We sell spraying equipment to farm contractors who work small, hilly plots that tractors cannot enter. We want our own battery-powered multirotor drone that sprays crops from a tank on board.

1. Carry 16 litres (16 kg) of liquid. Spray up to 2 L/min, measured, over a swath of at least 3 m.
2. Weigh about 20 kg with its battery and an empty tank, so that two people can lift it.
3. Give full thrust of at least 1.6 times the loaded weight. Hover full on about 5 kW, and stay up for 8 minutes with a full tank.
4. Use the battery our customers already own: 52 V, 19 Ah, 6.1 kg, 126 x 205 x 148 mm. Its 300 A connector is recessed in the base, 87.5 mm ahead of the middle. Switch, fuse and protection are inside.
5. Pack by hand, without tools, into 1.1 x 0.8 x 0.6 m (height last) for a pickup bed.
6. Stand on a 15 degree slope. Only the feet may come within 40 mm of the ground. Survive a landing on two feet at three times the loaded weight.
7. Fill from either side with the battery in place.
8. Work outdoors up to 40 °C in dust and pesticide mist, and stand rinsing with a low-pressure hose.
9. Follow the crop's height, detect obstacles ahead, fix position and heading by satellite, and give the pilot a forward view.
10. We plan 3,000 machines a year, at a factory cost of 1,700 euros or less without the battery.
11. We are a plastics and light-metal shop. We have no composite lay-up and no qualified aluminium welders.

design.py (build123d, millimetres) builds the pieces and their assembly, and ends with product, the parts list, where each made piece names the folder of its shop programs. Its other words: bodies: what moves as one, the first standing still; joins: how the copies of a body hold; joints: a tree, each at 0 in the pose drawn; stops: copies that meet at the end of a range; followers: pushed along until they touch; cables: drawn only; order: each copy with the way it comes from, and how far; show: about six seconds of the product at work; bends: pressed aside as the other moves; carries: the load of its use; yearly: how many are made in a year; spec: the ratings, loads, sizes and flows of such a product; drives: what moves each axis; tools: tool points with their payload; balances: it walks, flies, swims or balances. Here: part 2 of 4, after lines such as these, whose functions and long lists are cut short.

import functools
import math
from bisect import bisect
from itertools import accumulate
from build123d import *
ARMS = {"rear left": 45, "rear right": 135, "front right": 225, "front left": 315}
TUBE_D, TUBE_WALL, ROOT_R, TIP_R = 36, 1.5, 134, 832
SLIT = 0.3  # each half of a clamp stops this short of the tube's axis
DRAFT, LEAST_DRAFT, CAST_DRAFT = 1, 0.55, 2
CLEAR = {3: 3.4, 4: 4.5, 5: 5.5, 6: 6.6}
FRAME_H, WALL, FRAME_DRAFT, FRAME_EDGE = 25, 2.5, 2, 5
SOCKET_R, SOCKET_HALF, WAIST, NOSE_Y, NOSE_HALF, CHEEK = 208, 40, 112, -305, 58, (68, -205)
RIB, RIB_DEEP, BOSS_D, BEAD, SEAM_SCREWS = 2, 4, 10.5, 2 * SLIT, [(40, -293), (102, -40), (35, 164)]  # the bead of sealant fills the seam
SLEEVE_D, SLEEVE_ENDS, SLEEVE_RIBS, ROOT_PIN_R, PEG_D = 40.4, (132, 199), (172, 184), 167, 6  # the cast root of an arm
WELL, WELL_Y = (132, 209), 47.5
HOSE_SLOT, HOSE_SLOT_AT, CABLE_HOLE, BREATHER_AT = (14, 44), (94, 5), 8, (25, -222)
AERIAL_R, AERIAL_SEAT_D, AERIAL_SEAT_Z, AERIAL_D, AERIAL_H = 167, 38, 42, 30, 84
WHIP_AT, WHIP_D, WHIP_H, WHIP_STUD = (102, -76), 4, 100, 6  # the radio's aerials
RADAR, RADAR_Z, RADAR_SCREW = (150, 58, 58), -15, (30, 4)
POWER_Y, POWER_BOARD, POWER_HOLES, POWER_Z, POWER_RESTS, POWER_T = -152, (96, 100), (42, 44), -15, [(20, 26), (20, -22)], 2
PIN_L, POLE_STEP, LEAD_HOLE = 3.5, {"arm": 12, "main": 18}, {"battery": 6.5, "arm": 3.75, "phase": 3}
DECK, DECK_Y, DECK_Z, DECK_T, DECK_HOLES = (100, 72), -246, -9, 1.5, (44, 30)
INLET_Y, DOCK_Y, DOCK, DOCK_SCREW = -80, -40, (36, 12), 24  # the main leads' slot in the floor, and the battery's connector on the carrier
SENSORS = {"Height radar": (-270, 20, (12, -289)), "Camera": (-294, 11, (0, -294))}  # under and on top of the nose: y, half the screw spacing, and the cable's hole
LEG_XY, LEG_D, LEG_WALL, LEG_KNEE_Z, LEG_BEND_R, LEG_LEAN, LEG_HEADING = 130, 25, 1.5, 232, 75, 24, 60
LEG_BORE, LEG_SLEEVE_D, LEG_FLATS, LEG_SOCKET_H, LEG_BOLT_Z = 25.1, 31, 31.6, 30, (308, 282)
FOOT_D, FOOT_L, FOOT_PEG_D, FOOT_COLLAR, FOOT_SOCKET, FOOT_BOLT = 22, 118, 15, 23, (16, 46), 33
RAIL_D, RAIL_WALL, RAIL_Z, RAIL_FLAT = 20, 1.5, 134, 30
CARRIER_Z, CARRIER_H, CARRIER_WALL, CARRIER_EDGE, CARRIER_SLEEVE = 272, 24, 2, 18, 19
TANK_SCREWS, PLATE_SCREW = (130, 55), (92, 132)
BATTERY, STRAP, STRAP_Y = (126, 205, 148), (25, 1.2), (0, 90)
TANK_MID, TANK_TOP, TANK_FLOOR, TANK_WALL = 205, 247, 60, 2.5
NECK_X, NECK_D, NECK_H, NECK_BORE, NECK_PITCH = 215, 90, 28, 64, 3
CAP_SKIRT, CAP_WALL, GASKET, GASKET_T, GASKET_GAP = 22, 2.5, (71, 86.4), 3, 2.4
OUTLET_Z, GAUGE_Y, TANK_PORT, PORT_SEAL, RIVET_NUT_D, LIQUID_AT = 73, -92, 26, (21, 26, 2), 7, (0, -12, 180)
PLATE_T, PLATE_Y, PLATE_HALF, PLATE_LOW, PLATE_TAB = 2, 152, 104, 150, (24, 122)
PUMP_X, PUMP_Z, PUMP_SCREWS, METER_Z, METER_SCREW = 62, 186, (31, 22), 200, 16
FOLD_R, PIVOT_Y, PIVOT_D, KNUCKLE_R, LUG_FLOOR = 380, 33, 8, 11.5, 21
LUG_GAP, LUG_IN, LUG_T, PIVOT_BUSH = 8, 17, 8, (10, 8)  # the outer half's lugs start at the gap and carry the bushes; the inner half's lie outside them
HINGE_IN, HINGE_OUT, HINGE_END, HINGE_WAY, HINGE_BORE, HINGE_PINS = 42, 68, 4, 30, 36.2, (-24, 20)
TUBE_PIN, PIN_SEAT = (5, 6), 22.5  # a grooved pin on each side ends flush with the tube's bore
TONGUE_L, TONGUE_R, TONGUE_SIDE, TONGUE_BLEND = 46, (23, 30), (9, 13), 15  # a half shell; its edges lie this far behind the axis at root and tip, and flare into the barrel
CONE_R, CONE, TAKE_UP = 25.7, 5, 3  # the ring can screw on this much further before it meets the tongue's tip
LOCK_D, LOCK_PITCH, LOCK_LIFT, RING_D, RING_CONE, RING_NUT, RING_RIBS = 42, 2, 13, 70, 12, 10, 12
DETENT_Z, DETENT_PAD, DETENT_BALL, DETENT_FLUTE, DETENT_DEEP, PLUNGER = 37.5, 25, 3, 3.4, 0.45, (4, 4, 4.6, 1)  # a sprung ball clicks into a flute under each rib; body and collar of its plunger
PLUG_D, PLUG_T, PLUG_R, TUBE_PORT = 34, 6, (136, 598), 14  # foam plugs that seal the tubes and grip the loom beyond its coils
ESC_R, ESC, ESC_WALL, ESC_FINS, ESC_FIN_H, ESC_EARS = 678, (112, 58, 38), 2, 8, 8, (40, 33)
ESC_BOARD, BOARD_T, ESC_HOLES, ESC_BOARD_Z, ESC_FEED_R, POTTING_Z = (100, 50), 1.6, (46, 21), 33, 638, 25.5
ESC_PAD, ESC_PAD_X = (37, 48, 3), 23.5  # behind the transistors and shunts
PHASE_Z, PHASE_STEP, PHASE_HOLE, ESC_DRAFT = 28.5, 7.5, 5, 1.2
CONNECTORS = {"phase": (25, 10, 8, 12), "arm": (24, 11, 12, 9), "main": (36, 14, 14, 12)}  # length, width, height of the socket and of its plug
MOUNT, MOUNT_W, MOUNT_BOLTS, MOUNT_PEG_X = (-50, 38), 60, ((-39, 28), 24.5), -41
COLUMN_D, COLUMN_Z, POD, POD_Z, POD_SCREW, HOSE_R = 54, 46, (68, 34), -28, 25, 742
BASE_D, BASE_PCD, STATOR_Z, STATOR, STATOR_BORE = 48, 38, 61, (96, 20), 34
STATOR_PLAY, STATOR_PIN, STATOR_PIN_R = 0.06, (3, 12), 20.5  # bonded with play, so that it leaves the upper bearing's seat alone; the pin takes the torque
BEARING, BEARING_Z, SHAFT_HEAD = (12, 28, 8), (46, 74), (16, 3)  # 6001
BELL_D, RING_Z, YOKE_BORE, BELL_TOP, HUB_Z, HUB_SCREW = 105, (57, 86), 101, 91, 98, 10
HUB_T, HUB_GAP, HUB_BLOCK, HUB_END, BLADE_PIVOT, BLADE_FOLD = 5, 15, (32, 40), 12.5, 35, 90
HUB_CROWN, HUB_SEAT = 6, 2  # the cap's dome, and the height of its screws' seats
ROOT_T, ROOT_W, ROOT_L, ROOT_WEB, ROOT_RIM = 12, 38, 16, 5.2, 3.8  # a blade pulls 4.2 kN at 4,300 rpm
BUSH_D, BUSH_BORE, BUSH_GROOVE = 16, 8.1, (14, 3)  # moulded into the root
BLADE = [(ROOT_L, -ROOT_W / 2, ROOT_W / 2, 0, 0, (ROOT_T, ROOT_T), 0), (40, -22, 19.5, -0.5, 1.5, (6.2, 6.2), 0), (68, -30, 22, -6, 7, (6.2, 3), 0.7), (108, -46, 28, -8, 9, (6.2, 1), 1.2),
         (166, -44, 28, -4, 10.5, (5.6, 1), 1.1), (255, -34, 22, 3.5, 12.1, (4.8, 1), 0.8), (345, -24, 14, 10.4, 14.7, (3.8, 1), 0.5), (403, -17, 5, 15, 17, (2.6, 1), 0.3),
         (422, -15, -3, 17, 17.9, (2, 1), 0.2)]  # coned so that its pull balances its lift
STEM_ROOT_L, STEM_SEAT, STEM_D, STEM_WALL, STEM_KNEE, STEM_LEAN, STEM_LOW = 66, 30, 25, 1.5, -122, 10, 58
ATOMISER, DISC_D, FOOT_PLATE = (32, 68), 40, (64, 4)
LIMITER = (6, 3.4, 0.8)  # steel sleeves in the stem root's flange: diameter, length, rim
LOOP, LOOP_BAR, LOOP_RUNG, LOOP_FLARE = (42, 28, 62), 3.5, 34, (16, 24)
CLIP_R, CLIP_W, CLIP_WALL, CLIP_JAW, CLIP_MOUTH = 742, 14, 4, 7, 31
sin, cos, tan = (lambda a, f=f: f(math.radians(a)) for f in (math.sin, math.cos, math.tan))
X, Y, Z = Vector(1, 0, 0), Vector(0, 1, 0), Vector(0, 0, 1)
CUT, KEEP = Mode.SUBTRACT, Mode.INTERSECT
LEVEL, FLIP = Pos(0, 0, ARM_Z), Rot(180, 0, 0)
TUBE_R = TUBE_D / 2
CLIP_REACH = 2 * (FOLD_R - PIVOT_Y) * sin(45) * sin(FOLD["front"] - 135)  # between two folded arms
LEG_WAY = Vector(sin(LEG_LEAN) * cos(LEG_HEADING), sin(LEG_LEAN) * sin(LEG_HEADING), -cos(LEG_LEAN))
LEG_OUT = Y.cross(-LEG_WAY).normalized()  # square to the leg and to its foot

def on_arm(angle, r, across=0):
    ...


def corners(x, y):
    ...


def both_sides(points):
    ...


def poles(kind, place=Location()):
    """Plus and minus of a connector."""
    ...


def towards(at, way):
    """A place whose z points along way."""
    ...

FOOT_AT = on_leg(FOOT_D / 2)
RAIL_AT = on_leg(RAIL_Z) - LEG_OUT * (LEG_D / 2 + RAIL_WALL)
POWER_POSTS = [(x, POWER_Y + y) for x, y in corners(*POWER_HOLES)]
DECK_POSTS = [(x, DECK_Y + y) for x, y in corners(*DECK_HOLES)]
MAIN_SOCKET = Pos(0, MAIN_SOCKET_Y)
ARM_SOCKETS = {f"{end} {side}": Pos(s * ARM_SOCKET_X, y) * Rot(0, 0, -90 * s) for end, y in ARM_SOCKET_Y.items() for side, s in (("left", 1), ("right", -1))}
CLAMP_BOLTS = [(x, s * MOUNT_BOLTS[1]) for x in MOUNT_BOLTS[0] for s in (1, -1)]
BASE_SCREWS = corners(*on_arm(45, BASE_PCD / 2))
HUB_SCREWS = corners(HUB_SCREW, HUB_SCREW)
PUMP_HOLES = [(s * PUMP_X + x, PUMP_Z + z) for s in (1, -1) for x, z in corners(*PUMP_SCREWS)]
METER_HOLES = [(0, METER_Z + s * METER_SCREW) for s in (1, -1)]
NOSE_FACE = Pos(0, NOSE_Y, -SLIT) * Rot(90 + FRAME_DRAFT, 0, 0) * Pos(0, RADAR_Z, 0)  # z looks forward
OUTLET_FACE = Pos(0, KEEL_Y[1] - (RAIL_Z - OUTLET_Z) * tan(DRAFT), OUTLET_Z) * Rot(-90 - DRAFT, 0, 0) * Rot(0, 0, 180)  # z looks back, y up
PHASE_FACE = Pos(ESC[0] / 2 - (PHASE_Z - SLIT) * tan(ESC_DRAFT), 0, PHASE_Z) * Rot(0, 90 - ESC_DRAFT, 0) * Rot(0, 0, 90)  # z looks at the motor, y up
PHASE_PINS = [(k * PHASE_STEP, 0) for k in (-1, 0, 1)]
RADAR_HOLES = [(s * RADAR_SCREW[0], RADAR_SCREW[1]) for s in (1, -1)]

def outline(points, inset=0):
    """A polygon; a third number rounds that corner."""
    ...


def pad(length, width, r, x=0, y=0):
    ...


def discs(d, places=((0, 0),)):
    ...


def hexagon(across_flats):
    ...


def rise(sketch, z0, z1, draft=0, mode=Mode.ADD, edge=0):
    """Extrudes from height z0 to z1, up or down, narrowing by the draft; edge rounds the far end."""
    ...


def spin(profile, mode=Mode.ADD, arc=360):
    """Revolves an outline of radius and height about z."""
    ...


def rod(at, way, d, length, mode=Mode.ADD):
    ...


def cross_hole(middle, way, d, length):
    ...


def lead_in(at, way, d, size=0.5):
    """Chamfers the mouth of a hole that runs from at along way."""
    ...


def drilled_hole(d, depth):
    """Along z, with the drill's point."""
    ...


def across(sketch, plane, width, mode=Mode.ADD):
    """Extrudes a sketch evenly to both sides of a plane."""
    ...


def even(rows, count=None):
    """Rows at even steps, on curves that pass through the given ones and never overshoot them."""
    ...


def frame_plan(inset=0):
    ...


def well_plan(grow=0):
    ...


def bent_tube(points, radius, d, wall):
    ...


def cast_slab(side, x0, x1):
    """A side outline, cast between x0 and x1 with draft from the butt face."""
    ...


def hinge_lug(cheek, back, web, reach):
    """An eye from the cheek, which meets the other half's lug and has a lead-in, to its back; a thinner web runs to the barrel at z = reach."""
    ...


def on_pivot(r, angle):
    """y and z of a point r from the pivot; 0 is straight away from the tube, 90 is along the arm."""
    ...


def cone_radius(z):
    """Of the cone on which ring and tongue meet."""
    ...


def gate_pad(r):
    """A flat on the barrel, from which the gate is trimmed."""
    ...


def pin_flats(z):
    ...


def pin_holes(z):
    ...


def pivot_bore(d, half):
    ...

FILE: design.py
@functools.cache
def make_outer_hinge(machined=True):
    face, relief = LUG_IN - 0.05, LOCK_D / 2 - 1.5
    with BuildPart() as part:
        spin([(0, 0), (22.7, 0), (21.5, HINGE_OUT), (0, HINGE_OUT)])
        gate_pad(22.6)
        for s in (1, -1):
            add(hinge_lug(s * (LUG_IN + 0.5), s * LUG_GAP, 7, 30))
        add(cast_slab(outline([(20, 0), on_pivot(13, 0), (PIVOT_Y + 13, 1.5), on_pivot(9, 70), (20, 20)]), -2.5, 2.5))  # the tooth that stops the folded arm
        add(cast_slab(discs(17, [(PIVOT_Y, 0)]), -2.5, 2.5))
        rise(pad(8, 10, 0, 0, DETENT_PAD + DETENT_Z * tan(0.8) - 5), 0, DETENT_Z + 3.5, 0.8)  # for the plunger
        pin_flats(HINGE_PINS[1])
        spin([(0, 0), (HINGE_WAY / 2, 0), (HINGE_WAY / 2 + 0.3, HINGE_END + 0.4), (16.4, HINGE_END + 0.4), (17.6, HINGE_OUT), (0, HINGE_OUT)], CUT)
        if machined:
            spin([(0, HINGE_END), (HINGE_BORE / 2, HINGE_END), (HINGE_BORE / 2, HINGE_OUT - 0.4), (HINGE_BORE / 2 + 0.4, HINGE_OUT), (0, HINGE_OUT)], CUT)
            spin([(relief, TONGUE_L - 4), (25, TONGUE_L - 4), (25, HINGE_OUT), (relief, HINGE_OUT), (LOCK_D / 2, HINGE_OUT - 1.5), (LOCK_D / 2, TONGUE_L), (relief, TONGUE_L)], CUT)
            for s in (1, -1):
                rise(pad(8, 30, 0, s * (face + 4), LUG_FLOOR + 15), -15, 34, mode=CUT)
            pivot_bore(PIVOT_BUSH[0], face)
            pin_holes(HINGE_PINS[1])
            with Locations(Plane((0, DETENT_PAD, DETENT_Z), z_dir=-Y)):
                add([drilled_hole(PLUNGER[0] - 0.2, PLUNGER[1] + 0.8), Solid.make_cylinder(PLUNGER[0] / 2, PLUNGER[1] + 0.3)], mode=CUT)
    return part.part


@functools.cache
def make_lock_ring(machined=True):
    """Its thread starts at z = 0; the cone below grips the inner hinge's tongue."""
    cone, mouth, nut = CONE_R, cone_radius(TONGUE_L - RING_CONE), LOCK_D / 2
    with BuildPart() as part:
        spin([(0, -RING_CONE), (mouth + 3.5, -RING_CONE), (cone + 3.5, 3.5, 2), (nut + 3.8, 3.5, 1), (nut + 3.5, RING_NUT), (0, RING_NUT)])
        with PolarLocations((RING_D / 2 + cone + 1) / 2, RING_RIBS):
            rise(pad(RING_D / 2 - cone - 1, 4, 1.6), -RING_CONE, 2, DRAFT)
        bore = [(nut, 0), (nut, RING_NUT)] if machined else [(nut - 1.3, 0), (nut - 1.45, RING_NUT)]
        spin([(0, -RING_CONE), (mouth + 0.8, -RING_CONE), (mouth, 1 - RING_CONE), (cone, 0), *bore, (0, RING_NUT)], CUT)
        with BuildPart(mode=Mode.PRIVATE) as flute:
            slope = Vector(sin(CONE), 0, -cos(CONE))
            rod(X * (cone + DETENT_DEEP - DETENT_FLUTE / 2) - slope, slope, DETENT_FLUTE, RING_CONE + 3)
            split(bisect_by=Plane.XY, keep=Keep.BOTTOM)
        with PolarLocations(0, RING_RIBS):
            add(flute.part, mode=CUT)
    return part.part


ESC_ROOF = ESC[2] - 2.5


def controller_room(mode):
    rise(pad(ESC[0] - 2 * ESC_WALL, ESC[1] - 2 * ESC_WALL, 7 - ESC_WALL), SLIT, ESC_ROOF, 1.6, mode, edge=1)


@functools.cache
def make_controller_case(drilled=True):
    length, width, height = ESC
    fin, top = length / 2 - 13, height + ESC_FIN_H
    with BuildPart() as part:
        with GridLocations(0, 6.6, 1, ESC_FINS):
            rise(pad(2 * fin, 2.2, 0.9), height - 1, top, CAST_DRAFT)
        across(outline(both_sides([(fin - 3, height - 1), (fin - 14, top, 6)])), Plane.XZ, width, KEEP)
        rise(pad(length, width, 7), SLIT, height, ESC_DRAFT, edge=2.5)
        rise(discs(9.5, corners(*ESC_EARS)), SLIT, 7, CAST_DRAFT)
        for x, y in corners(ESC_EARS[0], ESC_EARS[1] - 3):
            rise(pad(9, 6, 0, x, y), SLIT, 7, CAST_DRAFT)
        rise(discs(8, corners(*ESC_HOLES)), height - 1, top - 2, CAST_DRAFT)
        controller_room(CUT)
        rise(discs(8, corners(*ESC_HOLES)), ESC_ROOF + 0.5, ESC_BOARD_Z, 3)
        cross_hole((0, 0, 0), X, TUBE_D, length + 2)
        if drilled:
            rise(discs(4, corners(*ESC_EARS)), 0, 8, mode=CUT)
            with Locations(*corners(*ESC_HOLES)):
                spin([(0, ESC_BOARD_Z), (1.5, ESC_BOARD_Z), (1.5, ESC_BOARD_Z + 6), (1.25, ESC_BOARD_Z + 6), (1.25, ESC_BOARD_Z + 7.7), (0, ESC_BOARD_Z + 8.4)], CUT)
            with Locations(PHASE_FACE):
                rise(discs(PHASE_HOLE, PHASE_PINS), 1, -4, mode=CUT)
    return part.part


def half_clamp(plan, x0, x1, wall, thick, way, draft):
    """A flange and half a barrel from x0 to x1, on the upper (1) or lower (-1) side of the tube."""
    with BuildPart() as half:
        rod((x0, 0, 0), X, TUBE_D + 2 * wall, x1 - x0)
        rise(pad(x1 - x0, 60, 0, (x0 + x1) / 2), way * SLIT, way * 25, draft, KEEP)
        rise(plan, way * SLIT, way * thick, draft)
    return half.part


@functools.cache
def make_controller_cradle():
    length, width, _ = ESC
    with BuildPart() as part:
        add(half_clamp(pad(length, width, 7), -length / 2, length / 2, 2, 2.8, -1, DRAFT))
        for x, y in corners(ESC_EARS[0], ESC_EARS[1] - 3.5):
            rise(pad(10, 17, 4.5, x, y), -SLIT, -4, DRAFT)
        cross_hole((0, 0, 0), X, TUBE_D, length + 2)
        rise(discs(CLEAR[4], corners(*ESC_EARS)), 0, -4, mode=CUT)
    return part.part


def mount_half(way, boss):
    x0, x1 = MOUNT
    with BuildPart() as half:
        add(half_clamp(pad(x1 - x0, MOUNT_W, 8, (x0 + x1) / 2), x0, x1, 2.5, 3.5, way, CAST_DRAFT))
        rise(discs(9.5, CLAMP_BOLTS), way * SLIT, way * boss, CAST_DRAFT)
    return half.part


@functools.cache
def make_motor_mount(drilled=True):
    r = BASE_D / 2
    with BuildPart() as part:
        add(mount_half(1, 7.5))
        rise(discs(COLUMN_D + 0.6), SLIT, COLUMN_Z + 1.5, 1.2)
        rise(discs(COLUMN_D - 4), 0, COLUMN_Z - 4, 1.5, CUT, edge=1)
        spin([(0, COLUMN_Z), (r + 0.1, COLUMN_Z), (r + 0.3, COLUMN_Z + 1.5), (0, COLUMN_Z + 1.5)], CUT)  # centres the motor
        rise(discs(24), COLUMN_Z - 4, COLUMN_Z, 4, CUT)
        rise(discs(CLEAR[4] + 0.4, BASE_SCREWS), COLUMN_Z, COLUMN_Z - 4, 3, CUT)
        cross_hole((0, 0, 0), X, TUBE_D, 120)
        if drilled:
            rise(discs(4, CLAMP_BOLTS), 0, 8, mode=CUT)
    return part.part


@functools.cache
def make_mount_cap(drilled=True):
    with BuildPart() as part:
        add(mount_half(-1, 5))
        rise(pad(*POD, 14), -SLIT, POD_Z, CAST_DRAFT, edge=2)
        rise(pad(POD[0] - 5, POD[1] - 5, 11.5), -SLIT, POD_Z + 6, 2.5, CUT)
        cross_hole((0, 0, 0), X, TUBE_D, 120)
        rise(discs(PEG_D, [(MOUNT_PEG_X, 0)]), -TUBE_R - 1, 3 - TUBE_R, 3)  # clocks the mount on the tube
        rise(discs(11), POD_Z + 6, POD_Z, 4, CUT)
        rise(discs(CLEAR[4] + 0.5, CLAMP_BOLTS), 0, -5, 3, CUT)
        if drilled:
            rise(discs(4, both_sides([(POD_SCREW, 0)])), POD_Z, POD_Z + 7, mode=CUT)
    return part.part


# Motor and propeller

BASE_TOP = BEARING_Z[1] + BEARING[2]
STATOR_SEAT = STATOR_BORE - STATOR_PLAY
BASE_OUTSIDE = [(BASE_D / 2 - 0.5, COLUMN_Z), (BASE_D / 2, COLUMN_Z + 0.5), (BASE_D / 2, STATOR_Z - 0.5), (BASE_D / 2 - 0.5, STATOR_Z), (STATOR_SEAT / 2, STATOR_Z),
                (STATOR_SEAT / 2, BASE_TOP - 0.5), (STATOR_SEAT / 2 - 0.5, BASE_TOP)]
BASE_SEAT, BASE_WAY, BASE_TAP = BEARING[1] - 0.02, 24, (9.5, 12)  # the bearings' press fit and the bore between them; depth of thread and of hole


@functools.cache
def make_motor_base():
    seat, way, low, high = BASE_SEAT / 2, BASE_WAY / 2, BEARING_Z[0] + BEARING[2], BEARING_Z[1]
    with BuildPart() as part:
        spin([*BASE_OUTSIDE, (seat + 0.4, BASE_TOP), (seat, BASE_TOP - 0.4), (seat, high), (way, high), (way, low), (seat, low), (seat, COLUMN_Z + 0.4), (seat + 0.4, COLUMN_Z)])
        with Locations(*((x, y, COLUMN_Z) for x, y in BASE_SCREWS)):
            spin([(0, 0), (2, 0), (2, BASE_TAP[0]), (1.65, BASE_TAP[0]), (1.65, BASE_TAP[1]), (0, BASE_TAP[1] + 1)], CUT)
        rise(discs(STATOR_PIN[0], [(STATOR_PIN_R, 0)]), COLUMN_Z, STATOR_Z, mode=CUT)
    return part.part


SHAFT_END, SHAFT_TAP = COLUMN_Z + 0.5, (14, 18)
SHAFT_OUTSIDE = [(BEARING[0] / 2 - 0.5, SHAFT_END), (BEARING[0] / 2, SHAFT_END + 0.5), (BEARING[0] / 2, BASE_TOP), (BEARING[0] / 2 + 0.01, BASE_TOP + 0.5), (BEARING[0] / 2 + 0.01, HUB_Z),
                 (SHAFT_HEAD[0] / 2 - 0.02, HUB_Z), (SHAFT_HEAD[0] / 2 - 0.02, HUB_Z + SHAFT_HEAD[1])]


@functools.cache
def make_motor_shaft():
    thread, hole = (SHAFT_END + depth for depth in SHAFT_TAP)
    with BuildPart() as part:
        spin([*SHAFT_OUTSIDE, (0, HUB_Z + SHAFT_HEAD[1]), (0, hole + 1.5), (2.5, hole), (2.5, thread), (3, thread), (3, SHAFT_END)])
    return part.part


SPACER = (12.2, 16, BEARING_Z[1] - BEARING_Z[0] - BEARING[2])
SPACER_COLLAR = (BASE_WAY - 0.6, 2, 3)  # centres it in the base until the shaft comes: diameter, width, height of its underside


@functools.cache
def make_bearing_spacer():
    (bore, outside, length), (collar, wide, low) = SPACER, SPACER_COLLAR
    with BuildPart() as part:
        spin([(bore / 2, 0), (outside / 2, 0), (outside / 2, low), (collar / 2, low), (collar / 2, low + wide), (outside / 2, low + wide), (outside / 2, length), (bore / 2 + 0.6, length), (bore / 2, length - 0.6)])
    return part.part


BELL_SPIGOT, BELL_NOSE = (YOKE_BORE - 0.05, 3), 17


@functools.cache
def make_bell(machined=True):
    """The rotor's top: a vented disc with a spigot for the magnet ring."""
    r, rim, (spigot, deep), stock = BELL_D / 2, RING_Z[1], BELL_SPIGOT, 0 if machined else 0.5
    with BuildPart() as part:
        spin([(0, BASE_TOP - stock), (BELL_NOSE / 2, BASE_TOP - stock), (BELL_NOSE / 2 + 0.4, BELL_TOP - 3, 1), (spigot / 2 - 3, BELL_TOP - 3, 1), (spigot / 2 - 2.5, rim - deep),
              (spigot / 2 + stock, rim - deep), (spigot / 2 + 1.5 * stock, rim - stock), (r, rim - stock), (r - 0.2, BELL_TOP, 1.5), (10.4, BELL_TOP, 1), (10, HUB_Z), (0, HUB_Z)])
        rise(discs(9, HUB_SCREWS), BELL_TOP - 1, HUB_Z, CAST_DRAFT)
        with PolarLocations(0, 12):
            rise(outline([(*on_arm(a, radius), 2.5) for a, radius in ((-9, 29), (-3, 45), (15, 45), (9, 29))]), BELL_TOP, BELL_TOP - 4, 5, CUT)
        if machined:
            rise(discs(BEARING[0]), BASE_TOP, HUB_Z, mode=CUT)
            rise(discs(4, HUB_SCREWS), BASE_TOP, HUB_Z, mode=CUT)
        else:
            rise(discs(BEARING[0] - 1), HUB_Z, BASE_TOP - stock, 2.5, CUT)
    return part.part


def hub_half():
    """A plate below z = 0 with half the block above it, against which the blades fold."""
    (length, width), end = HUB_BLOCK, BLADE_PIVOT + HUB_END
    side = [(length / 2, -width / 2 - 1, 12), (end, -HUB_END + 1, 11), (end, HUB_END - 1, 11), (length / 2, width / 2 + 1, 12)]
    with BuildPart() as half:
        rise(outline(both_sides(side)), 0, -HUB_T, 3, edge=2.5)
        rise(pad(2 * end, 5, 0), 0, -2, LEAST_DRAFT)  # flats, from one of which the gate is trimmed
        rise(pad(length + 0.4, width - 2, 5), 0, HUB_GAP / 2, CAST_DRAFT)
    return half.part


def hub_pocket():
    """The cross-shaped room between the four screws."""
    with BuildSketch() as sketch:
        RectangleRounded(HUB_BLOCK[0] - 6, 11, 2)
        RectangleRounded(11, HUB_BLOCK[1] - 8, 2)
    return sketch.sketch


def blade_holes(mouth, way):
    for s in (1, -1):
        rod((s * BLADE_PIVOT, 0, mouth), way, PIVOT_D, HUB_T, CUT)
        lead_in((s * BLADE_PIVOT, 0, mouth), way, PIVOT_D)


@functools.cache
def make_hub_plate(drilled=True):
    with BuildPart() as part:
        add(hub_half())
        rise(hub_pocket(), HUB_GAP / 2, -1.5, 4, CUT)
        rise(discs(CLEAR[4] + 0.9, HUB_SCREWS), HUB_GAP / 2, -HUB_T, CAST_DRAFT, CUT)
        if drilled:
            rise(discs(SHAFT_HEAD[0]), -HUB_T, HUB_GAP / 2, mode=CUT)
            lead_in((0, 0, -HUB_T), Z, SHAFT_HEAD[0])
            blade_holes(-HUB_T, Z)
    return part.part


@functools.cache
def make_hub_cap(drilled=True):
    """Drawn upside down, unlike the hub plate."""
    r, top, seat = HUB_BLOCK[1] / 2 - 1.5, -HUB_T - HUB_CROWN, -HUB_T - HUB_SEAT
    with BuildPart() as part:
        add(hub_half())
        spin([(0, -1), (r, -1), (r, -HUB_T), (r - 7, top, 12), (0, top)])
        rise(discs(9, HUB_SCREWS), -1, seat, CAST_DRAFT)
        rise(discs(8.6, HUB_SCREWS), top, seat, 4, CUT)
        rise(hub_pocket(), HUB_GAP / 2, -HUB_T - 1.5, 3, CUT)
        rise(discs(CLEAR[4] + 1, HUB_SCREWS), HUB_GAP / 2, seat, CAST_DRAFT, CUT)
        if drilled:
            blade_holes(0, -Z)
    return part.part


def aerofoil(row, side):
    """Points from the trailing to the leading edge: on the upper face (1), the lower (-1) or the camber line (0), from which both edges are drafted.
    It is thickest a fifth of the chord behind the nose: its mass lies near its lift, so that the blade keeps its pitch at speed."""
    x, y0, y1, z0, z1, (thick, land), camber = row
    back = abs(side) * land / 2 * tan(CAST_DRAFT)
    return [Vector(x, y0 + back + (y1 - y0 - 2 * back) * u, z0 + (z1 - z0) * u + camber * 4 * u * (1 - u) + side * (land + (thick - land) * 3.5 * u * u * math.sqrt(1 - u)) / 2)
            for u in (0, 0.15, 0.3, 0.45, 0.6, 0.73, 0.84, 0.92, 0.97, 1)]


def curve(points):
    return Edge.make_spline(points, parameters=list(range(len(points))))


def blade_section(row):
    top, (tail, *_, nose), low = (aerofoil(row, side) for side in (1, 0, -1))
    return Wire([curve(top), Edge.make_line(top[-1], nose), Edge.make_line(nose, low[-1]), curve(low[::-1]), Edge.make_line(low[0], tail), Edge.make_line(tail, top[0])])


def bush_outline():
    """Its groove holds it in the nylon."""
    r, half, (groove, wide) = BUSH_D / 2, ROOT_T / 2, BUSH_GROOVE
    side = [(groove / 2, wide / 2), (r, wide / 2), (r, half)]
    return [*((x, -z) for x, z in side[::-1]), *side]


@functools.cache
def make_blade_bush():
    r, half = BUSH_BORE / 2, ROOT_T / 2
    with BuildPart() as part:
        spin([*bush_outline(), (r + 0.5, half), (r, half - 0.5), (r, 0.5 - half), (r + 0.5, -half)])
    return part.part


@functools.cache
def make_blade():
    """Turns counterclockwise. The root is shaped like a connecting rod, and runs out into the aerofoil without a step."""
    half, web = ROOT_W / 2, ROOT_W / 2 - ROOT_RIM
    root = outline([(0.5 - half, -half, half - 0.5), (ROOT_L + 2, -half), (ROOT_L + 2, half), (0.5 - half, half, half - 0.5)])
    with BuildPart() as part:
        for s in (1, -1):
            rise(root, 0, s * ROOT_T / 2, CAST_DRAFT)
        rise(pad(2, 5.6, 0, 1.5 - half), 0, 3.4, LEAST_DRAFT)  # a flat, from which the gate is trimmed
        split(bisect_by=Plane.YZ.offset(ROOT_L), keep=Keep.BOTTOM)
        add(Solid.make_loft([blade_section(row) for row in even(BLADE)]))
        with BuildPart(mode=CUT):  # the web between rim and boss
            for s in (1, -1):
                rise(outline([(0.5 - web, -web, web - 0.5), (ROOT_L + 6, -web), (ROOT_L + 26, -web - 3.5, 3), (ROOT_L + 26, web + 0.5, 3), (ROOT_L + 6, web), (0.5 - web, web, web - 0.5)]), s * (ROOT_T / 2 + 0.5), s * ROOT_WEB / 2, 6)
                rise(discs(BUSH_D + 2 * ROOT_RIM), s * ROOT_WEB / 2, s * (ROOT_T / 2 + 0.5), 6, CUT)
        spin([(0, -ROOT_T / 2), *bush_outline(), (0, ROOT_T / 2)], CUT)
    return part.part


@functools.cache
def make_mirrored_blade():
    with BuildPart() as part:
        add(mirror(make_blade(), Plane.XZ, mode=Mode.PRIVATE))
    return part.part


# Under the motors


@functools.cache
def make_stem_root():
    """Soft, so that the stem bends aside when it strikes."""
    r, seat = STEM_D / 2 - 0.2, STEM_SEAT - STEM_ROOT_L
    with BuildPart() as part:
        rise(pad(FOOT_PLATE[0], POD[1] + 2, 15), 0, -FOOT_PLATE[1], 3)
        spin([(0, -1), (17, -1), (15.5, seat), (15.5, -STEM_ROOT_L), (0, -STEM_ROOT_L)])
        spin([(0, 0), (11, 0), (10, seat), (r, seat), (r, 1 - STEM_ROOT_L), (r + 0.8, -STEM_ROOT_L), (0, -STEM_ROOT_L)], CUT)
        rise(discs(LIMITER[0], both_sides([(POD_SCREW, 0)])), 0, -FOOT_PLATE[1], mode=CUT)
    return part.part


STEM_WAY = Vector(sin(STEM_LEAN), 0, -cos(STEM_LEAN))
STEM_PATH = [Vector(0, 0, POD_Z - STEM_ROOT_L + STEM_SEAT), Vector(0, 0, STEM_KNEE), Vector(0, 0, STEM_KNEE) + STEM_WAY * STEM_LOW]
STEM_SCREW = 8  # from the stem's lower end


@functools.cache
def make_stem():
    with BuildPart() as part:
        add(bent_tube(STEM_PATH, LEG_BEND_R, STEM_D, STEM_WALL))
        cross_hole(STEM_PATH[-1] - STEM_WAY * STEM_SCREW, Y, CLEAR[3], STEM_D + 4)
    return part.part


@functools.cache
def make_disc():
    """The atomiser's dished disc; its ribs fling the liquid off the rim."""
    r = DISC_D / 2
    with BuildPart() as part:
        spin([(0, 0), (r - 6, 0), (r, 3.5), (r, 4.5), (r - 1, 4.8), (r - 6.5, 1.8), (5, 1.8), (4.8, 8), (0, 8)])
        with PolarLocations(10.5, 12):
            rise(pad(7, 1, 0), 1, 3.4, 3)
        with BuildPart(mode=CUT):
            rise(discs(6.1), 3, 8)
            rise(pad(4, 8, 0, 4.55), 3, 8, mode=CUT)
        rise(discs(CLEAR[3]), 0, 3, mode=CUT)
    return part.part


@functools.cache
def make_skid_loop(drilled=True):
    """Keeps a front motor off the ground; drawn lying, with y toward the motor."""
    (top, bottom, drop), (half, flare) = LOOP, LOOP_FLARE
    frame = both_sides([(top / 2, -1), (bottom / 2, -drop, 8)])
    with BuildPart() as part:
        rise(outline(frame), 0, half, DRAFT)
        for y0, y1, r in ((-FOOT_PLATE[1], LOOP_BAR / 2 - LOOP_RUNG, 2), (-LOOP_RUNG - LOOP_BAR / 2, LOOP_BAR - drop, 4)):
            x0, x1 = (top / 2 - LOOP_BAR + (top - bottom) / 2 * y / drop for y in (y0, y1))
            rise(outline(both_sides([(x0, y0, 2), (x1, y1, r)])), half, 0, DRAFT, CUT)
        across(outline([(1, -1), (1, half), (-FOOT_PLATE[1], half - 1), (-flare, 6.5, 20), (-drop - 1, 3.5), (-drop - 1, -1)]), Plane.YZ, 80, KEEP)
        rise(pad(FOOT_PLATE[0], FOOT_PLATE[1], 0, 0, -FOOT_PLATE[1] / 2), 0, half, LEAST_DRAFT)
        mirror(about=Plane.XY)
        if drilled:
            for s in (1, -1):
                cross_hole((s * POD_SCREW, -2, 0), Y, CLEAR[4], 6)
    return part.part


CLIP_BOLT_X, CLIP_EAR = -TUBE_R - 10, 5


@functools.cache
def make_arm_clip(drilled=True):
    """A slit collar on a front arm, and a C into which the folded rear arm snaps."""
    half = CLIP_MOUTH / 2
    jaw = CLIP_REACH + math.sqrt(TUBE_R**2 - half**2)
    mouth = [(CLIP_REACH, half), (jaw, half), (jaw + 16, half + 5.5)]
    with BuildSketch() as plan:
        add([discs(TUBE_D + 2 * CLIP_WALL), discs(TUBE_D + 2 * CLIP_JAW, [(CLIP_REACH, 0)])])
        add(pad(CLIP_REACH, 7, 0, CLIP_REACH / 2))
        add(pad(18, 2 * CLIP_EAR + 2, 2, CLIP_BOLT_X + 3))
        for s in (1, -1):
            add(outline([(jaw - 3, s * half), (jaw + 13, s * half), (jaw + 12, s * (half + 9), 1.5), (jaw - 3, s * (half + 7))]))
        add(discs(TUBE_D, [(0, 0), (CLIP_REACH, 0)]), mode=CUT)
        add(outline([*mouth, *((x, -y) for x, y in mouth[::-1])]), mode=CUT)
        add(pad(30, 2, 0, -25), mode=CUT)
    with BuildPart() as part:
        across(plan.sketch, Plane.XY, CLIP_W)
        if drilled:
            cross_hole((CLIP_BOLT_X, 0, 0), Y, CLEAR[4], 14)
    return part.part


# Standard parts

HEAD_D, KEY_AF, NUTS = {3: 5.5, 4: 7, 5: 8.5, 6: 10}, {3: 2.5, 4: 3, 5: 4, 6: 5}, {4: (7, 3.2, 5), 5: (8, 4.7, 6.2), 6: (10, 5.2, 7)}


@functools.cache
def cap_screw(d, length):
    r = HEAD_D[d] / 2
    with BuildPart() as part:
        spin([(0, -length), (0.4 * d, -length), (d / 2, 0.12 * d - length), (d / 2, 0), (r, 0), (r, 0.9 * d), (0.9 * r, d), (0, d)])
        rise(hexagon(KEY_AF[d]), d, 0.45 * d, mode=CUT)
    return part.part


@functools.cache
def button_screw(d, length):
    r, high = 0.95 * d, 0.55 * d
    with BuildPart() as part:
        spin([(0, -length), (0.4 * d, -length), (d / 2, 0.12 * d - length), (d / 2, 0), (r, 0), (r, 0.15 * high), (0.9 * r, 0.4 * high), (0.45 * r, high), (0, high)])
        rise(hexagon(KEY_AF[d] - 0.5), high, 0.3 * high, mode=CUT)
    return part.part


@functools.cache
def shoulder_screw(length):
    """ISO 7379: an 8 mm shoulder and an M6 thread."""
    r = PIVOT_D / 2 - 0.02
    with BuildPart() as part:
        spin([(0, -length - 11), (2.4, -length - 11), (3, -length - 10.4), (3, -length), (r, -length), (r, 0), (6.5, 0), (6.5, 5), (6, 5.5), (0, 5.5)])
        rise(hexagon(4), 5.5, 2.2, mode=CUT)
    return part.part


@functools.cache
def grommet(bore, shank, length):
    """Its flange lies above z = 0."""
    with BuildPart() as part:
        rise(discs(shank + 2), 0, 1)
        rise(discs(shank), 0, -length)
        rise(discs(bore), -length, 1, mode=CUT)
    return part.part


def slot_grommet(holes):
    """Slit along its holes, so that it goes round finished cables."""
    width, length = HOSE_SLOT
    with BuildPart() as part:
        for grow, z in ((4, 1), (1.4, -4)):
            rise(pad(width + grow, length + grow, (width + grow) / 2 - 0.5), 0, z)
        for y, d in holes.values():
            rise(discs(d, [(0, y)]), -4, 1, mode=CUT)
    return part.part


@functools.cache
def breather():
    with BuildPart() as part:
        spin([(0, -4), (CABLE_HOLE / 2 - 0.3, -4), (CABLE_HOLE / 2 + 0.5, -3), (CABLE_HOLE / 2 + 0.5, 0), (7, 0), (7, 4, 1.5), (0, 4)])
    return part.part


@functools.cache
def frame_seal():
    """Laid on the lower rim and round the four tubes."""
    with BuildPart() as part:
        rise(frame_plan(), -SLIT, SLIT)
        rise(frame_plan(WALL), -SLIT, SLIT, mode=CUT)
        with PolarLocations(0, len(ARMS), 45):
            rod((SOCKET_R - WALL - 0.3, 0, 0), X, TUBE_D + 2 * BEAD, WALL - 0.3)
            rod((SOCKET_R - 2 * WALL, 0, 0), X, TUBE_D, 3 * WALL, CUT)
    return part.part


@functools.cache
def well_seal():
    with BuildPart() as part:
        rise(well_plan(WALL), -SLIT, SLIT)
        rise(well_plan(), -SLIT, SLIT, mode=CUT)
    return part.part


@functools.cache
def tube_grommet():
    """Lies in the upper wall of an arm tube whose axis is x."""
    with BuildPart() as part:
        for d, under in ((TUBE_PORT + 1.8, TUBE_D), (TUBE_PORT + 0.4, TUBE_D - 2 * TUBE_WALL - 1.4)):
            rise(discs(d), 0, TUBE_R + 2)
            cross_hole((0, 0, 0), X, under, 40)
        rod((-20, 0, 0), X, TUBE_D + 2, 40, KEEP)
        rise(discs(TUBE_PORT - 2), 0, TUBE_R + 2, mode=CUT)
    return part.part


@functools.cache
def limiter():
    d, length, rim = LIMITER
    with BuildPart() as part:
        spin([(2.15, 0), (d / 2, 0), (d / 2, length), (d, length), (d, length + rim), (2.15, length + rim)])
    return part.part


@functools.cache
def frame_screw():
    with BuildPart() as part:
        add(cap_screw(5, 45))
        rise(discs(11), 0, 1)
    return part.part


@functools.cache
def root_screw():
    with BuildPart() as part:
        add(button_screw(5, 12))
        rise(discs(11.8), 0, 1)
    return part.part


@functools.cache
def grooved_pin():
    d, length = TUBE_PIN
    with BuildPart() as part:
        spin([(0, -length), (d / 2 - 0.8, -length), (d / 2, 1 - length), (d / 2, 0), (4.5, 0), (3.4, 3, 4), (0, 3)])
    return part.part


@functools.cache
def plunger():
    d, length, collar, high = PLUNGER
    with BuildPart() as part:
        spin([(0, -length), (d / 2 - 0.2, -length), (d / 2 + 0.02, 0.4 - length), (d / 2 + 0.02, 0), (collar / 2, 0), (collar / 2, high), (DETENT_BALL / 2 + 0.05, high), (DETENT_BALL / 2 + 0.05, 1 - length), (0, 1 - length)])
    return part.part


@functools.cache
def plunger_ball():
    with BuildPart() as part:
        Sphere(DETENT_BALL / 2)
    return part.part


@functools.cache
def lock_nut(d):
    flats, body, high = NUTS[d]
    with BuildPart() as part:
        rise(hexagon(flats), 0, body)
        spin([(0, body), (0.47 * flats, body), (0.4 * flats, high), (0, high)])
        rise(discs(d), 0, high, mode=CUT)
    return part.part


@functools.cache
def ring(bore, outside, z1, z0=0):
    """A washer, insert, band, hollow pin or bearing ring."""
    with BuildPart() as part:
        rise(discs(outside), z0, z1)
        rise(discs(bore), z0, z1, mode=CUT)
    return part.part


@functools.cache
def block(length, width, high, r=3, edge=1):
    with BuildPart() as part:
        rise(pad(length, width, r), 0, high, edge=edge)
    return part.part


@functools.cache
def rivet_nut():
    with BuildPart() as part:
        spin([(0, -15), (RIVET_NUT_D / 2, -15), (RIVET_NUT_D / 2, 0), (5.5, 0), (5.5, 1), (2.5, 1), (2.5, -13), (0, -13)])
    return part.part


@functools.cache
def panel_nut(d, flats, high):
    with BuildPart() as part:
        rise(hexagon(flats), 0, high)
        rise(discs(d), 0, high, mode=CUT)
    return part.part


# Bought units

G_HALF = 20.96  # G1/2 pipe thread
AVIONICS, TAPE_T = {"Flight controller": (0, (44, 62, 18)), "Radio": (35, (20, 52, 10)), "Power module": (-35, (20, 52, 10))}, 2  # x on the deck, and size
CONTROL_ROWS = [("front right", "rear right", "battery", "rear left", "front left"), ("right aerial", "flow meter", "command", "gauge", "left aerial"),
                ("Power module", "Camera", "Radar", "Height radar", "Radio")]
CONTROL_SOCKETS = {name: (8 * (column - 2), 25 - 8 * row) for row, names in enumerate(CONTROL_ROWS) for column, name in enumerate(names)}  # on top of the flight controller, under the hatch


@functools.cache
def stator():
    d, high = STATOR
    with BuildPart() as part:
        spin([(STATOR_BORE / 2, 0), (27, 0), (27, -3.5, 2.5), (d / 2 - 2, -3.5, 2.5), (d / 2 - 2, 0), (d / 2, 0), (d / 2, high), (d / 2 - 2, high), (d / 2 - 2, high + 3.5, 2.5),
              (27, high + 3.5, 2.5), (27, high), (STATOR_BORE / 2, high)])
        with PolarLocations(38, 24):
            rise(pad(23, 1.6, 0), -4, high + 4, mode=CUT)
        rise(discs(STATOR_PIN[0] + 0.1, [(STATOR_PIN_R, 0)]), 0, 6, mode=CUT)
    return part.part


@functools.cache
def magnet_ring():
    bore = STATOR[0] + 1.2
    with BuildPart() as part:
        rise(discs(BELL_D), *RING_Z)
        rise(discs(YOKE_BORE), *RING_Z, mode=CUT)
        with PolarLocations((bore + YOKE_BORE + 1) / 4, 28):
            rise(pad((YOKE_BORE + 1 - bore) / 2, 9, 0), STATOR_Z, STATOR_Z + STATOR[1])
    return part.part


@functools.cache
def tip_lamp():
    r = TUBE_R - TUBE_WALL - 0.04
    with BuildPart() as part:
        spin([(0, -10), (r - 0.5, -10), (r, -9), (r, 0), (TUBE_R - 0.3, 0), (TUBE_R - 0.3, 11, 5), (0, 11)])
    return part.part

@functools.cache
def potting():
    """Poured into the upturned case, until it covers the board and the roots of all leads."""
    face = ESC_BOARD_Z - BOARD_T
    with BuildPart() as part:
        controller_room(Mode.ADD)
        split(bisect_by=Plane.XY.offset(POTTING_Z))
        rise(pad(*ESC_BOARD, 3), face, ESC_BOARD_Z, mode=CUT)
        rise(pad(*ESC_PAD[:2], 3, ESC_PAD_X), ESC_BOARD_Z, ESC_ROOF, mode=CUT)
        rise(discs(8, corners(*ESC_HOLES)), ESC_BOARD_Z, ESC_ROOF, mode=CUT)
        rise(discs(HEAD_D[3], corners(*ESC_HOLES)), face, face - 3, mode=CUT)
        with Locations(PHASE_FACE):
            rise(discs(PHASE_HOLE, PHASE_PINS), 0, -PIN_L, mode=CUT)
    return part.part


def keyed(kind, inset=0):
    """A connector's outline; its cut corner keys it."""
    x, y = (size / 2 for size in CONNECTORS[kind][:2])
    return outline([(x, -y, 1.5), (x, y - 3), (x - 3, y), (-x, y, 1.5), (-x, -y, 1.5)], inset)


@functools.cache
def socket(kind):
    """Stands on z = 0, with its pins below."""
    d, pins = {"phase": (PHASE_HOLE, PHASE_PINS), "arm": (LEAD_HOLE["arm"], poles("arm")), "main": (LEAD_HOLE["battery"], poles("main"))}[kind]
    with BuildPart() as part:
        rise(keyed(kind), 0, CONNECTORS[kind][2])
        rise(keyed(kind, 1), 2, CONNECTORS[kind][2], mode=CUT)
        rise(discs(d - 0.2, pins), 0, -PIN_L)
    return part.part


@functools.cache
def plug(kind):
    """Angled: drawn in its socket, with the leads leaving its side toward y."""
    _, _, mouth, high = CONNECTORS[kind]
    with BuildPart() as part:
        rise(keyed(kind, 0.97), 2.5, mouth)
        rise(keyed(kind), mouth, mouth + high, edge=1)
    return part.part


ATOMISER_SPIGOT, ATOMISER_PORT = 16, (-22, 0, -26)


@functools.cache
def atomiser_case():
    """Hangs from z = 0; the liquid enters by the fitting at its side and runs out on to the disc."""
    (d, length), spigot = ATOMISER, STEM_D / 2 - STEM_WALL - 0.1
    with BuildPart() as part:
        spin([(0, ATOMISER_SPIGOT), (spigot - 0.5, ATOMISER_SPIGOT), (spigot, ATOMISER_SPIGOT - 1), (spigot, 0), (d / 2 - 2, 0), (d / 2, -5), (d / 2, -22), (d / 2 - 0.8, -22), (d / 2 - 0.8, -24),
              (d / 2, -24), (d / 2, 16 - length), (d / 2 - 2, 12 - length), (d / 2 - 2, 4 - length), (d / 2 + 1, 1 - length), (d / 2 + 1, -length), (0, -length)])
        x, y, z = ATOMISER_PORT
        rod((0, y, z - 12), -X, 8, -x)
        rod((x, y, z - 17), Z, 11, 17)
        rise(discs(6.1), -length, 20 - length, mode=CUT)
        for s in (1, -1):
            rod((0, s * spigot, STEM_SCREW), -Y * s, 3, 7, CUT)
    return part.part


@functools.cache
def atomiser_shaft():
    with BuildPart() as part:
        rise(discs(6), 3, 29.9)
        rise(pad(4, 8, 0, 4.5), 3, 9, mode=CUT)
        rise(discs(3), 3, 11, mode=CUT)
    return part.part


@functools.cache
def radar():
    """z looks forward from its back face."""
    length, high, deep = RADAR
    with BuildPart() as part:
        across(outline([(-high / 2, 0, 6), (high / 2, 0, 6), (high / 2, deep, 22), (-high / 2, deep, 22)]), Plane.YZ, length)
        fillet([e for e in part.edges() if abs(abs(e.center().X) - length / 2) < 0.01], 5)
        rise(discs(4, RADAR_HOLES), 0, 10, mode=CUT)
    return part.part


@functools.cache
def aerial():
    with BuildPart() as part:
        spin([(0, -9), (5, -9), (5, 0), (AERIAL_D / 2 + 3, 0), (AERIAL_D / 2 + 3, 8, 2), (AERIAL_D / 2, 11), (AERIAL_D / 2 - 0.5, AERIAL_H, 3), (0, AERIAL_H)])
    return part.part


@functools.cache
def whip():
    r, stud = WHIP_D / 2, WHIP_STUD / 2
    with BuildPart() as part:
        spin([(0, -8), (stud, -8), (stud, 0), (6, 0), (6, 3), (4, 5), (3.5, 18), (r, 24), (r, WHIP_H, 1.5), (0, WHIP_H)])
    return part.part


@functools.cache
def height_radar():
    half = SENSORS["Height radar"][1]
    with BuildPart() as part:
        rise(pad(60, 60, 8), 0, -18, 5, edge=4)
        rise(discs(3, both_sides([(half, 0)])), 0, -8, mode=CUT)
    return part.part


@functools.cache
def camera():
    """Looks over the radar: its view is free from 25 degrees below the level upward."""
    half = SENSORS["Camera"][1]
    with BuildPart() as part:
        rise(pad(32, 18, 4, 0, -3), 0, 16, edge=3)
        rod((0, -10, 8.5), -Y, 12, 7)
        rise(discs(3, both_sides([(half, 0)])), 0, 8, mode=CUT)
    return part.part


@functools.cache
def flight_controller():
    size = AVIONICS["Flight controller"][1]
    with BuildPart() as part:
        add(block(*size))
        with Locations(*CONTROL_SOCKETS.values()):
            rise(pad(7, 7, 1.5), size[2], size[2] + 3)
            rise(pad(5.4, 5.4, 0.7), size[2], size[2] + 3, mode=CUT)
    return part.part


@functools.cache
def battery():
    width, length, high = BATTERY
    with BuildPart() as part:
        rise(pad(width, length, 9), 0, high, edge=6)
        rise(pad(width - 36, 52, 8), high, high - 26, 8, CUT)
        with Locations((0, DOCK_Y - WELL_Y)):  # the recessed connector
            rise(pad(2 * DOCK_SCREW + 14, 22, 4), 0, 7.5, mode=CUT)
            rise(pad(DOCK[0] + 6, 20, 4), 0, 16.5, mode=CUT)
            rise(pad(DOCK[0] - 2, DOCK[1], 3), 16.5, 7, edge=2)
        rod((18 - width / 2 - 8, 0, high - 8), X, 14, width - 20)  # the grip
        for s in (1, -1):
            with Locations(Plane.XZ.offset(s * length / 2)), GridLocations(14, 0, 7, 1):
                rise(pad(5, 70, 2, 0, high - 55), -2, 2, mode=CUT)
    return part.part


@functools.cache
def strap():
    (width, _, high), (wide, t) = BATTERY, STRAP
    with BuildPart() as part:
        across(pad(width + 2 * t, high + CARRIER_WALL + 2 * t, 0.5 + t, 0, (high - CARRIER_WALL) / 2), Plane.XZ, wide)
        across(pad(width, high + CARRIER_WALL, 0.5, 0, (high - CARRIER_WALL) / 2), Plane.XZ, wide, CUT)
        rise(pad(18, wide + 5, 2, 30), high + t, high + t + 3)  # the buckle
    return part.part


@functools.cache
def battery_dock():
    """Its flange lies on the carrier; the leads leave the front of the block below."""
    with BuildPart() as part:
        rise(pad(2 * DOCK_SCREW + 10, 18, 4), 0, 7)
        rise(pad(*DOCK, 3), 0, -15)
        rise(pad(DOCK[0] + 2, 16, 4), 7, 16, edge=0.8)
        rise(pad(DOCK[0] - 2, DOCK[1], 3), 16, 6, mode=CUT)
        rise(discs(3, both_sides([(DOCK_SCREW, 0)])), 0, 7, mode=CUT)
    return part.part


@functools.cache
def tank_boss():
    with BuildPart() as part:
        spin([(G_HALF / 2, 4), (16, 4), (17, 0), (TANK_PORT / 2, 0), (TANK_PORT / 2, -8), (G_HALF / 2, -8)])
    return part.part


@functools.cache
def level_gauge():
    low = -160
    with BuildPart() as part:
        rise(hexagon(24), 0, 9)
        spin([(0, 0), (G_HALF / 2, 0), (G_HALF / 2, -12), (4, -12), (4, low + 30), (9, low + 30, 3), (9, low + 5, 3), (4, low + 5), (4, low), (0, low)])
    return part.part


COCK_D, COCK_AT, STRAINER_OUT = 24, 18, (0, 26, 43)


@functools.cache
def outlet_strainer():
    """z points out of the tank and y up. The cock feeds the strainer, shuts the tank or drains it through the spout; the bowl unscrews to the rear."""
    x, y, z = STRAINER_OUT
    with BuildPart() as part:
        rise(hexagon(26), 0, 6)
        spin([(0, -20), (6, -20), (6, -12), (G_HALF / 2, -12), (G_HALF / 2, 0), (COCK_D / 2, 0), (COCK_D / 2, 32), (15, 34), (15, 52), (14, 52), (13.5, 84, 5), (0, 84)])
        with PolarLocations(14, 8, 22.5):
            rise(pad(2.4, 2, 0.6), 52, 76)
        rod((x, 0, z), Y, 15, y)
        rod((0, 0, COCK_AT), -X, 12, 26)
        rod((0, 0, COCK_AT), Y, 14, COCK_D / 2)
        rod((0, COCK_D / 2, COCK_AT), -Y, 8.1, 5, CUT)
        rod((0, COCK_D / 2 - 3, COCK_AT), -Y, 10.1, 2, CUT)
        rod((x, 0, z), Y, 9, y, CUT)
        rise(discs(9), -20, z + 4.5, mode=CUT)
    return part.part


@functools.cache
def cock_lever():
    with BuildPart() as part:
        rise(discs(8), -4.9, 3)
        rise(discs(10), -4.9, -3.1)
        rise(pad(7, 24, 3, 0, 3), 2, 9, 5, edge=1)
    return part.part


@functools.cache
def fill_screen():
    r = NECK_BORE / 2 - 0.3
    with BuildPart() as part:
        spin([(r - 1.2, 1), (r + 3, 1), (r + 3, 0), (r, 0), (r - 8, -60), (0, -60), (0, -59), (r - 9, -59)])
        with PolarLocations(r - 4, 12):
            rise(pad(12, 1, 0), -10, -55, mode=CUT)
    return part.part


@functools.cache
def vent_valve():
    with BuildPart() as part:
        spin([(1.5, -3), (5.5, -3), (6.3, -2), (6.3, CAP_WALL), (12, CAP_WALL), (11, CAP_WALL + 5, 2), (1.5, CAP_WALL + 5)])
    return part.part


PUMP_AXIS, PUMP_TOP, PUMP_INLET, PUMP_OUTLET = 28, 48, (0, 28, -66), (0, 60, -12)


@functools.cache
def pump_body():
    """133 x 76 x 66 with its rotor; y stands off the plate."""
    with BuildPart() as part:
        across(pad(76, 56, 6), Plane.XZ.offset(-4.5), 9)
        rise(pad(48, 48, 7, 0, PUMP_AXIS), -8, -54, edge=3)
        rise(discs(46, [(0, PUMP_AXIS)]), -8, PUMP_TOP)
        rod(PUMP_INLET, Z, 14, 13)
        rod((0, 50, -28), Y, 10, 10)
        rod(PUMP_OUTLET, -Z, 12, 22)
        rise(discs(8.1, [(0, PUMP_AXIS)]), PUMP_TOP, PUMP_TOP - 20, mode=CUT)
        across(discs(4, corners(*PUMP_SCREWS)), Plane.XZ.offset(-4.5), 9, CUT)
    return part.part


@functools.cache
def pump_rotor():
    with BuildPart() as part:
        spin([(0, -19.9), (4, -19.9), (4, 0.5), (22, 0.5), (22, 19, 3), (0, 19)])
        with PolarLocations(13, 6):
            rise(discs(6), 19, 15, mode=CUT)
    return part.part


METER_PORTS, METER_DROP = {"right": (-15, 22), "tank": (0, 22), "left": (15, 22)}, 42


@functools.cache
def flow_meter():
    with BuildPart() as part:
        rise(pad(46, 36, 5, 0, 18), -28, 28, edge=3)
        for port, at in METER_PORTS.items():
            rise(discs(15 if port == "tank" else 13, [at]), -28, -METER_DROP)
        across(discs(4, [(0, s * METER_SCREW) for s in (1, -1)]), Plane.XZ.offset(-5), 10, CUT)
    return part.part


# Assembly: each call of fit places copies, gives them their body, and adds a step to the order

PLACES, BODIES, JOINS, JOINTS, STOPS, FOLLOWERS, DRIVES, BENDS, CABLES = {}, {"frame": []}, [], [], [], [], [], [], []


def way_of(place, local=Z):
    return (Rot(*place.orientation) * Pos(local)).position


def point(place, *local):
    return tuple((place * Pos(*local)).position)


def fit(steps, piece, places, way=None, travel=40, body="frame", **words):
    """way: where the copies come from; along their own z if left out. Further words stand in its place."""
    names = []
    for place in places if isinstance(places, list) else [places]:
        PLACES.setdefault(piece, []).append(place)
        names.append(f"{piece}-{len(PLACES[piece])}")
        step = {"put": [names[-1]], **(words or {"from": tuple(way_of(place) if way is None else way), "travel": travel})}
        if len(names) > 1 and not words and math.dist(steps[-1]["from"], step["from"]) < 1e-6:
            steps[-1]["put"].append(names[-1])
        else:
            steps.append(step if steps else {"put": step["put"]})
    BODIES.setdefault(body, []).extend(names)
    return names if isinstance(places, list) else names[0]


def fit_group(steps, name, inner, way, travel):
    steps += [{"group": name, "steps": inner}, {"put": [f"@{name}"], "from": tuple(way), "travel": travel}]


def join(how, base, *others):
    JOINS.extend([other, base, how] for other in others)


def spots(place, points, z, turn=Location()):
    return [place * Pos(x, y, z) * turn for x, y in points]


def bolt_through(steps, screw, nut, middles, way, grip, body="frame"):
    fit(steps, screw, [towards(Vector(m) + w * grip / 2, w) for m, w in zip(middles, way)], travel=50, body=body)
    fit(steps, nut, [towards(Vector(m) - w * grip / 2, -w) for m, w in zip(middles, way)], travel=14, body=body)


def hinge(name, on, place, **words):
    JOINTS.append({"name": name, "type": "hinge", "on": on, "moves": name, "at": point(place, 0, 0, 0), "axis": tuple(way_of(place)), **words})


PORT_FACE = 4 + 0.8 * PORT_SEAL[2]  # over the tank's skin: the boss and its squeezed seal


def fit_tank(steps):
    inner = []
    tank = fit(inner, "Tank", Location())
    join("crimp", tank, *fit(inner, "Rivet nut", spots(Location(), corners(*TANK_SCREWS), TANK_TOP), travel=20))
    ports = [Pos(0, GAUGE_Y, TANK_TOP), OUTLET_FACE]
    join("weld", tank, *fit(inner, "Tank boss", ports, travel=15))
    necks = fit(inner, "Filler neck", spots(Location(), both_sides([(NECK_X, 0)]), TANK_TOP), travel=10)
    join("weld", tank, *necks)
    fit(inner, "Port seal", [port * Pos(0, 0, (4 + PORT_FACE - PORT_SEAL[2]) / 2) for port in ports], travel=10)
    fit(inner, "Level gauge", ports[0] * Pos(0, 0, PORT_FACE), travel=170)
    outlet = ports[1] * Pos(0, 0, PORT_FACE)
    stem = outlet * towards((0, COCK_D / 2, COCK_AT), Y)
    parts = [fit(inner, "Outlet strainer", outlet, travel=30), fit([], "Cock lever", stem, body="cock")]
    inner[-1]["put"] = parts
    hinge("cock", "frame", stem, holds_by=parts)
    fit_group(steps, "tank", inner, -Z, 300)
    fit(steps, "Screw M5x35", spots(Location(), corners(*TANK_SCREWS), CARRIER_Z))
    for side, s in (("left", 1), ("right", -1)):
        mouth, body, inner = Pos(s * NECK_X, 0, TANK_TOP + NECK_H), f"{side} cap", []
        join("rests", necks[s < 0], fit(steps, "Fill screen", mouth, travel=65))
        lid = mouth * Pos(0, 0, GASKET_GAP)
        cap = fit(inner, "Tank cap", lid, body=body)
        join("press", cap, fit(inner, "Vent valve", lid, travel=12, body=body))
        join("press", cap, fit(inner, "Cap gasket", lid * FLIP, travel=20, body=body))
        fit_group(steps, body, inner, Z, 30)
        JOINTS.append({"name": body, "type": "screw", "on": "frame", "moves": body, "at": point(mouth, 0, 0, 0), "axis": (0, 0, 1), "pitch": NECK_PITCH, "range": [0, 7 * 360], "comes_out": True})


def fit_pumps(steps):
    inner, back = [], PLATE_Y + PLATE_T
    fit(inner, "Pump plate", Location())
    for side, s in (("left", 1), ("right", -1)):
        at, name = Pos(s * PUMP_X, back, PUMP_Z), f"{side} pump"
        top = at * Pos(0, PUMP_AXIS, PUMP_TOP)
        parts = [fit(inner, "Pump", at, Y), fit([], "Pump rotor", top, body=name)]
        inner[-1]["put"] = parts
        hinge(name, "frame", top)
        DRIVES.append({"joint": name, "by": parts, "rated": 0.14, "peak": 0.3, "speed": 18000})
    fit(inner, "Flow meter", Pos(0, back, METER_Z), Y)
    fit(inner, "Screw M4x10", [towards((x, PLATE_Y, z), -Y) for x, z in PUMP_HOLES + METER_HOLES], travel=15)
    fit_group(steps, "pumps", inner, Z, 180)
    fit(steps, "Screw M4x10", spots(Location(), both_sides([PLATE_SCREW]), CARRIER_Z + PLATE_T), travel=15)


def leg_bolts(steps, z, root):
    """Across the flats of the four sleeves, whose draft starts at height root."""
    legs = corners(LEG_XY, LEG_XY)
    grip = LEG_FLATS - 2 * (abs(z - root) - 4) * tan(LEAST_DRAFT)
    bolt_through(steps, "Screw M5x40", "Nut M5", [(x, y, z) for x, y in legs], [X * math.copysign(1, x) for x, y in legs], grip)


def fit_landing_gear(steps):
    carrier = fit(steps, "Carrier", Pos(0, 0, CARRIER_Z))
    join("press", carrier, *fit(steps, "Insert M4", spots(Location(), both_sides([PLATE_SCREW]), CARRIER_Z), travel=12))
    fit(steps, "Battery socket", Pos(0, DOCK_Y, CARRIER_Z), travel=25)
    fit(steps, "Screw M3x8", spots(Location(), both_sides([(DOCK_SCREW, DOCK_Y)]), CARRIER_Z - CARRIER_WALL, FLIP), travel=30)
    fit_pumps(steps)
    for piece in ("Leg", "Mirrored leg"):
        fit(steps, piece, [Location(), Rot(0, 0, 180)], -Z, 90)
    leg_bolts(steps, LEG_BOLT_Z[1], CARRIER_Z)
    fit_tank(steps)
    for sx in (1, -1):
        out = Vector(sx * LEG_OUT.X, 0, LEG_OUT.Z)
        rail = Vector(sx * RAIL_AT.X, 0, RAIL_AT.Z)
        fit(steps, "Tank rail", Plane(rail, x_dir=out, z_dir=Y).location, -Z, 140)
        bolt_through(steps, "Screw M6x40", "Nut M6", [rail + Y * sy * RAIL_AT.Y + out * LEG_D / 2 for sy in (1, -1)], [out, out], LEG_D + 2 * RAIL_WALL)
        for sy in (1, -1):
            up, inner = Vector(-sx * LEG_WAY.X, -sy * LEG_WAY.Y, -LEG_WAY.Z), []
            at = Plane((sx * FOOT_AT.X, sy * FOOT_AT.Y, FOOT_AT.Z), x_dir=(Y * sy - up * up.dot(Y * sy)).normalized(), z_dir=up).location
            foot = fit(inner, "Foot", at)
            join("press", foot, *fit(inner, "Foot sleeve", [towards(at.position + Y * s * FOOT_COLLAR, Y * s) for s in (1, -1)], travel=45))
            fit_group(steps, foot.lower(), inner, -up, 40)
            bolt_through(steps, "Screw M5x40", "Nut M5", [at.position + up * FOOT_BOLT], [out], LEG_SLEEVE_D)


POWER_TOP = LEVEL * Pos(0, POWER_Y, POWER_Z + POWER_T)


def fit_sensor(steps, piece, way):
    """On the roof (1) or under the floor (-1), screwed from inside."""
    y, half, _ = SENSORS[piece]
    fit(steps, piece, LEVEL * Pos(0, y, way * FRAME_H), Z * way, 20)
    fit(steps, "Screw M3x8", spots(LEVEL, both_sides([(half, y)]), way * (FRAME_H - WALL), FLIP if way > 0 else Location()), travel=15)


def fit_lower_frame(steps):
    frame = fit(steps, "Lower frame", LEVEL)
    join("press", frame, *fit(steps, "Insert M3", spots(LEVEL, POWER_POSTS, POWER_Z) + spots(LEVEL, DECK_POSTS, DECK_Z), travel=10))
    join("press", frame, fit(steps, "Breather", LEVEL * Pos(*BREATHER_AT, -FRAME_H) * FLIP, travel=10))
    fit_sensor(steps, "Height radar", -1)
    fit(steps, "Radar", LEVEL * NOSE_FACE)
    fit(steps, "Screw M4x10", spots(LEVEL * NOSE_FACE, RADAR_HOLES, -WALL, FLIP), travel=15)
    inner = []
    pcb = fit(inner, "Power board", LEVEL * Pos(0, POWER_Y, POWER_Z))
    sockets = [fit(inner, "Main socket", POWER_TOP * MAIN_SOCKET, travel=10), *fit(inner, "Arm socket", [POWER_TOP * at for at in ARM_SOCKETS.values()], travel=10)]
    join("solder", pcb, *sockets)
    fit_group(steps, "power board", inner, Z, 40)
    deck = fit(steps, "Deck", LEVEL * Pos(0, DECK_Y, DECK_Z))
    fit(steps, "Screw M3x6", spots(POWER_TOP, corners(*POWER_HOLES), 0) + spots(LEVEL, DECK_POSTS, DECK_Z + DECK_T), travel=10)
    for piece, (x, size) in AVIONICS.items():
        at = LEVEL * Pos(x, DECK_Y, DECK_Z + DECK_T)
        tapes = fit(steps, "Damping pad", spots(at, [(0, -16), (0, 16)], 0))
        join("glue", deck, *tapes)
        join("glue", fit(steps, piece, at * Pos(0, 0, TAPE_T)), *tapes)
    return frame, sockets
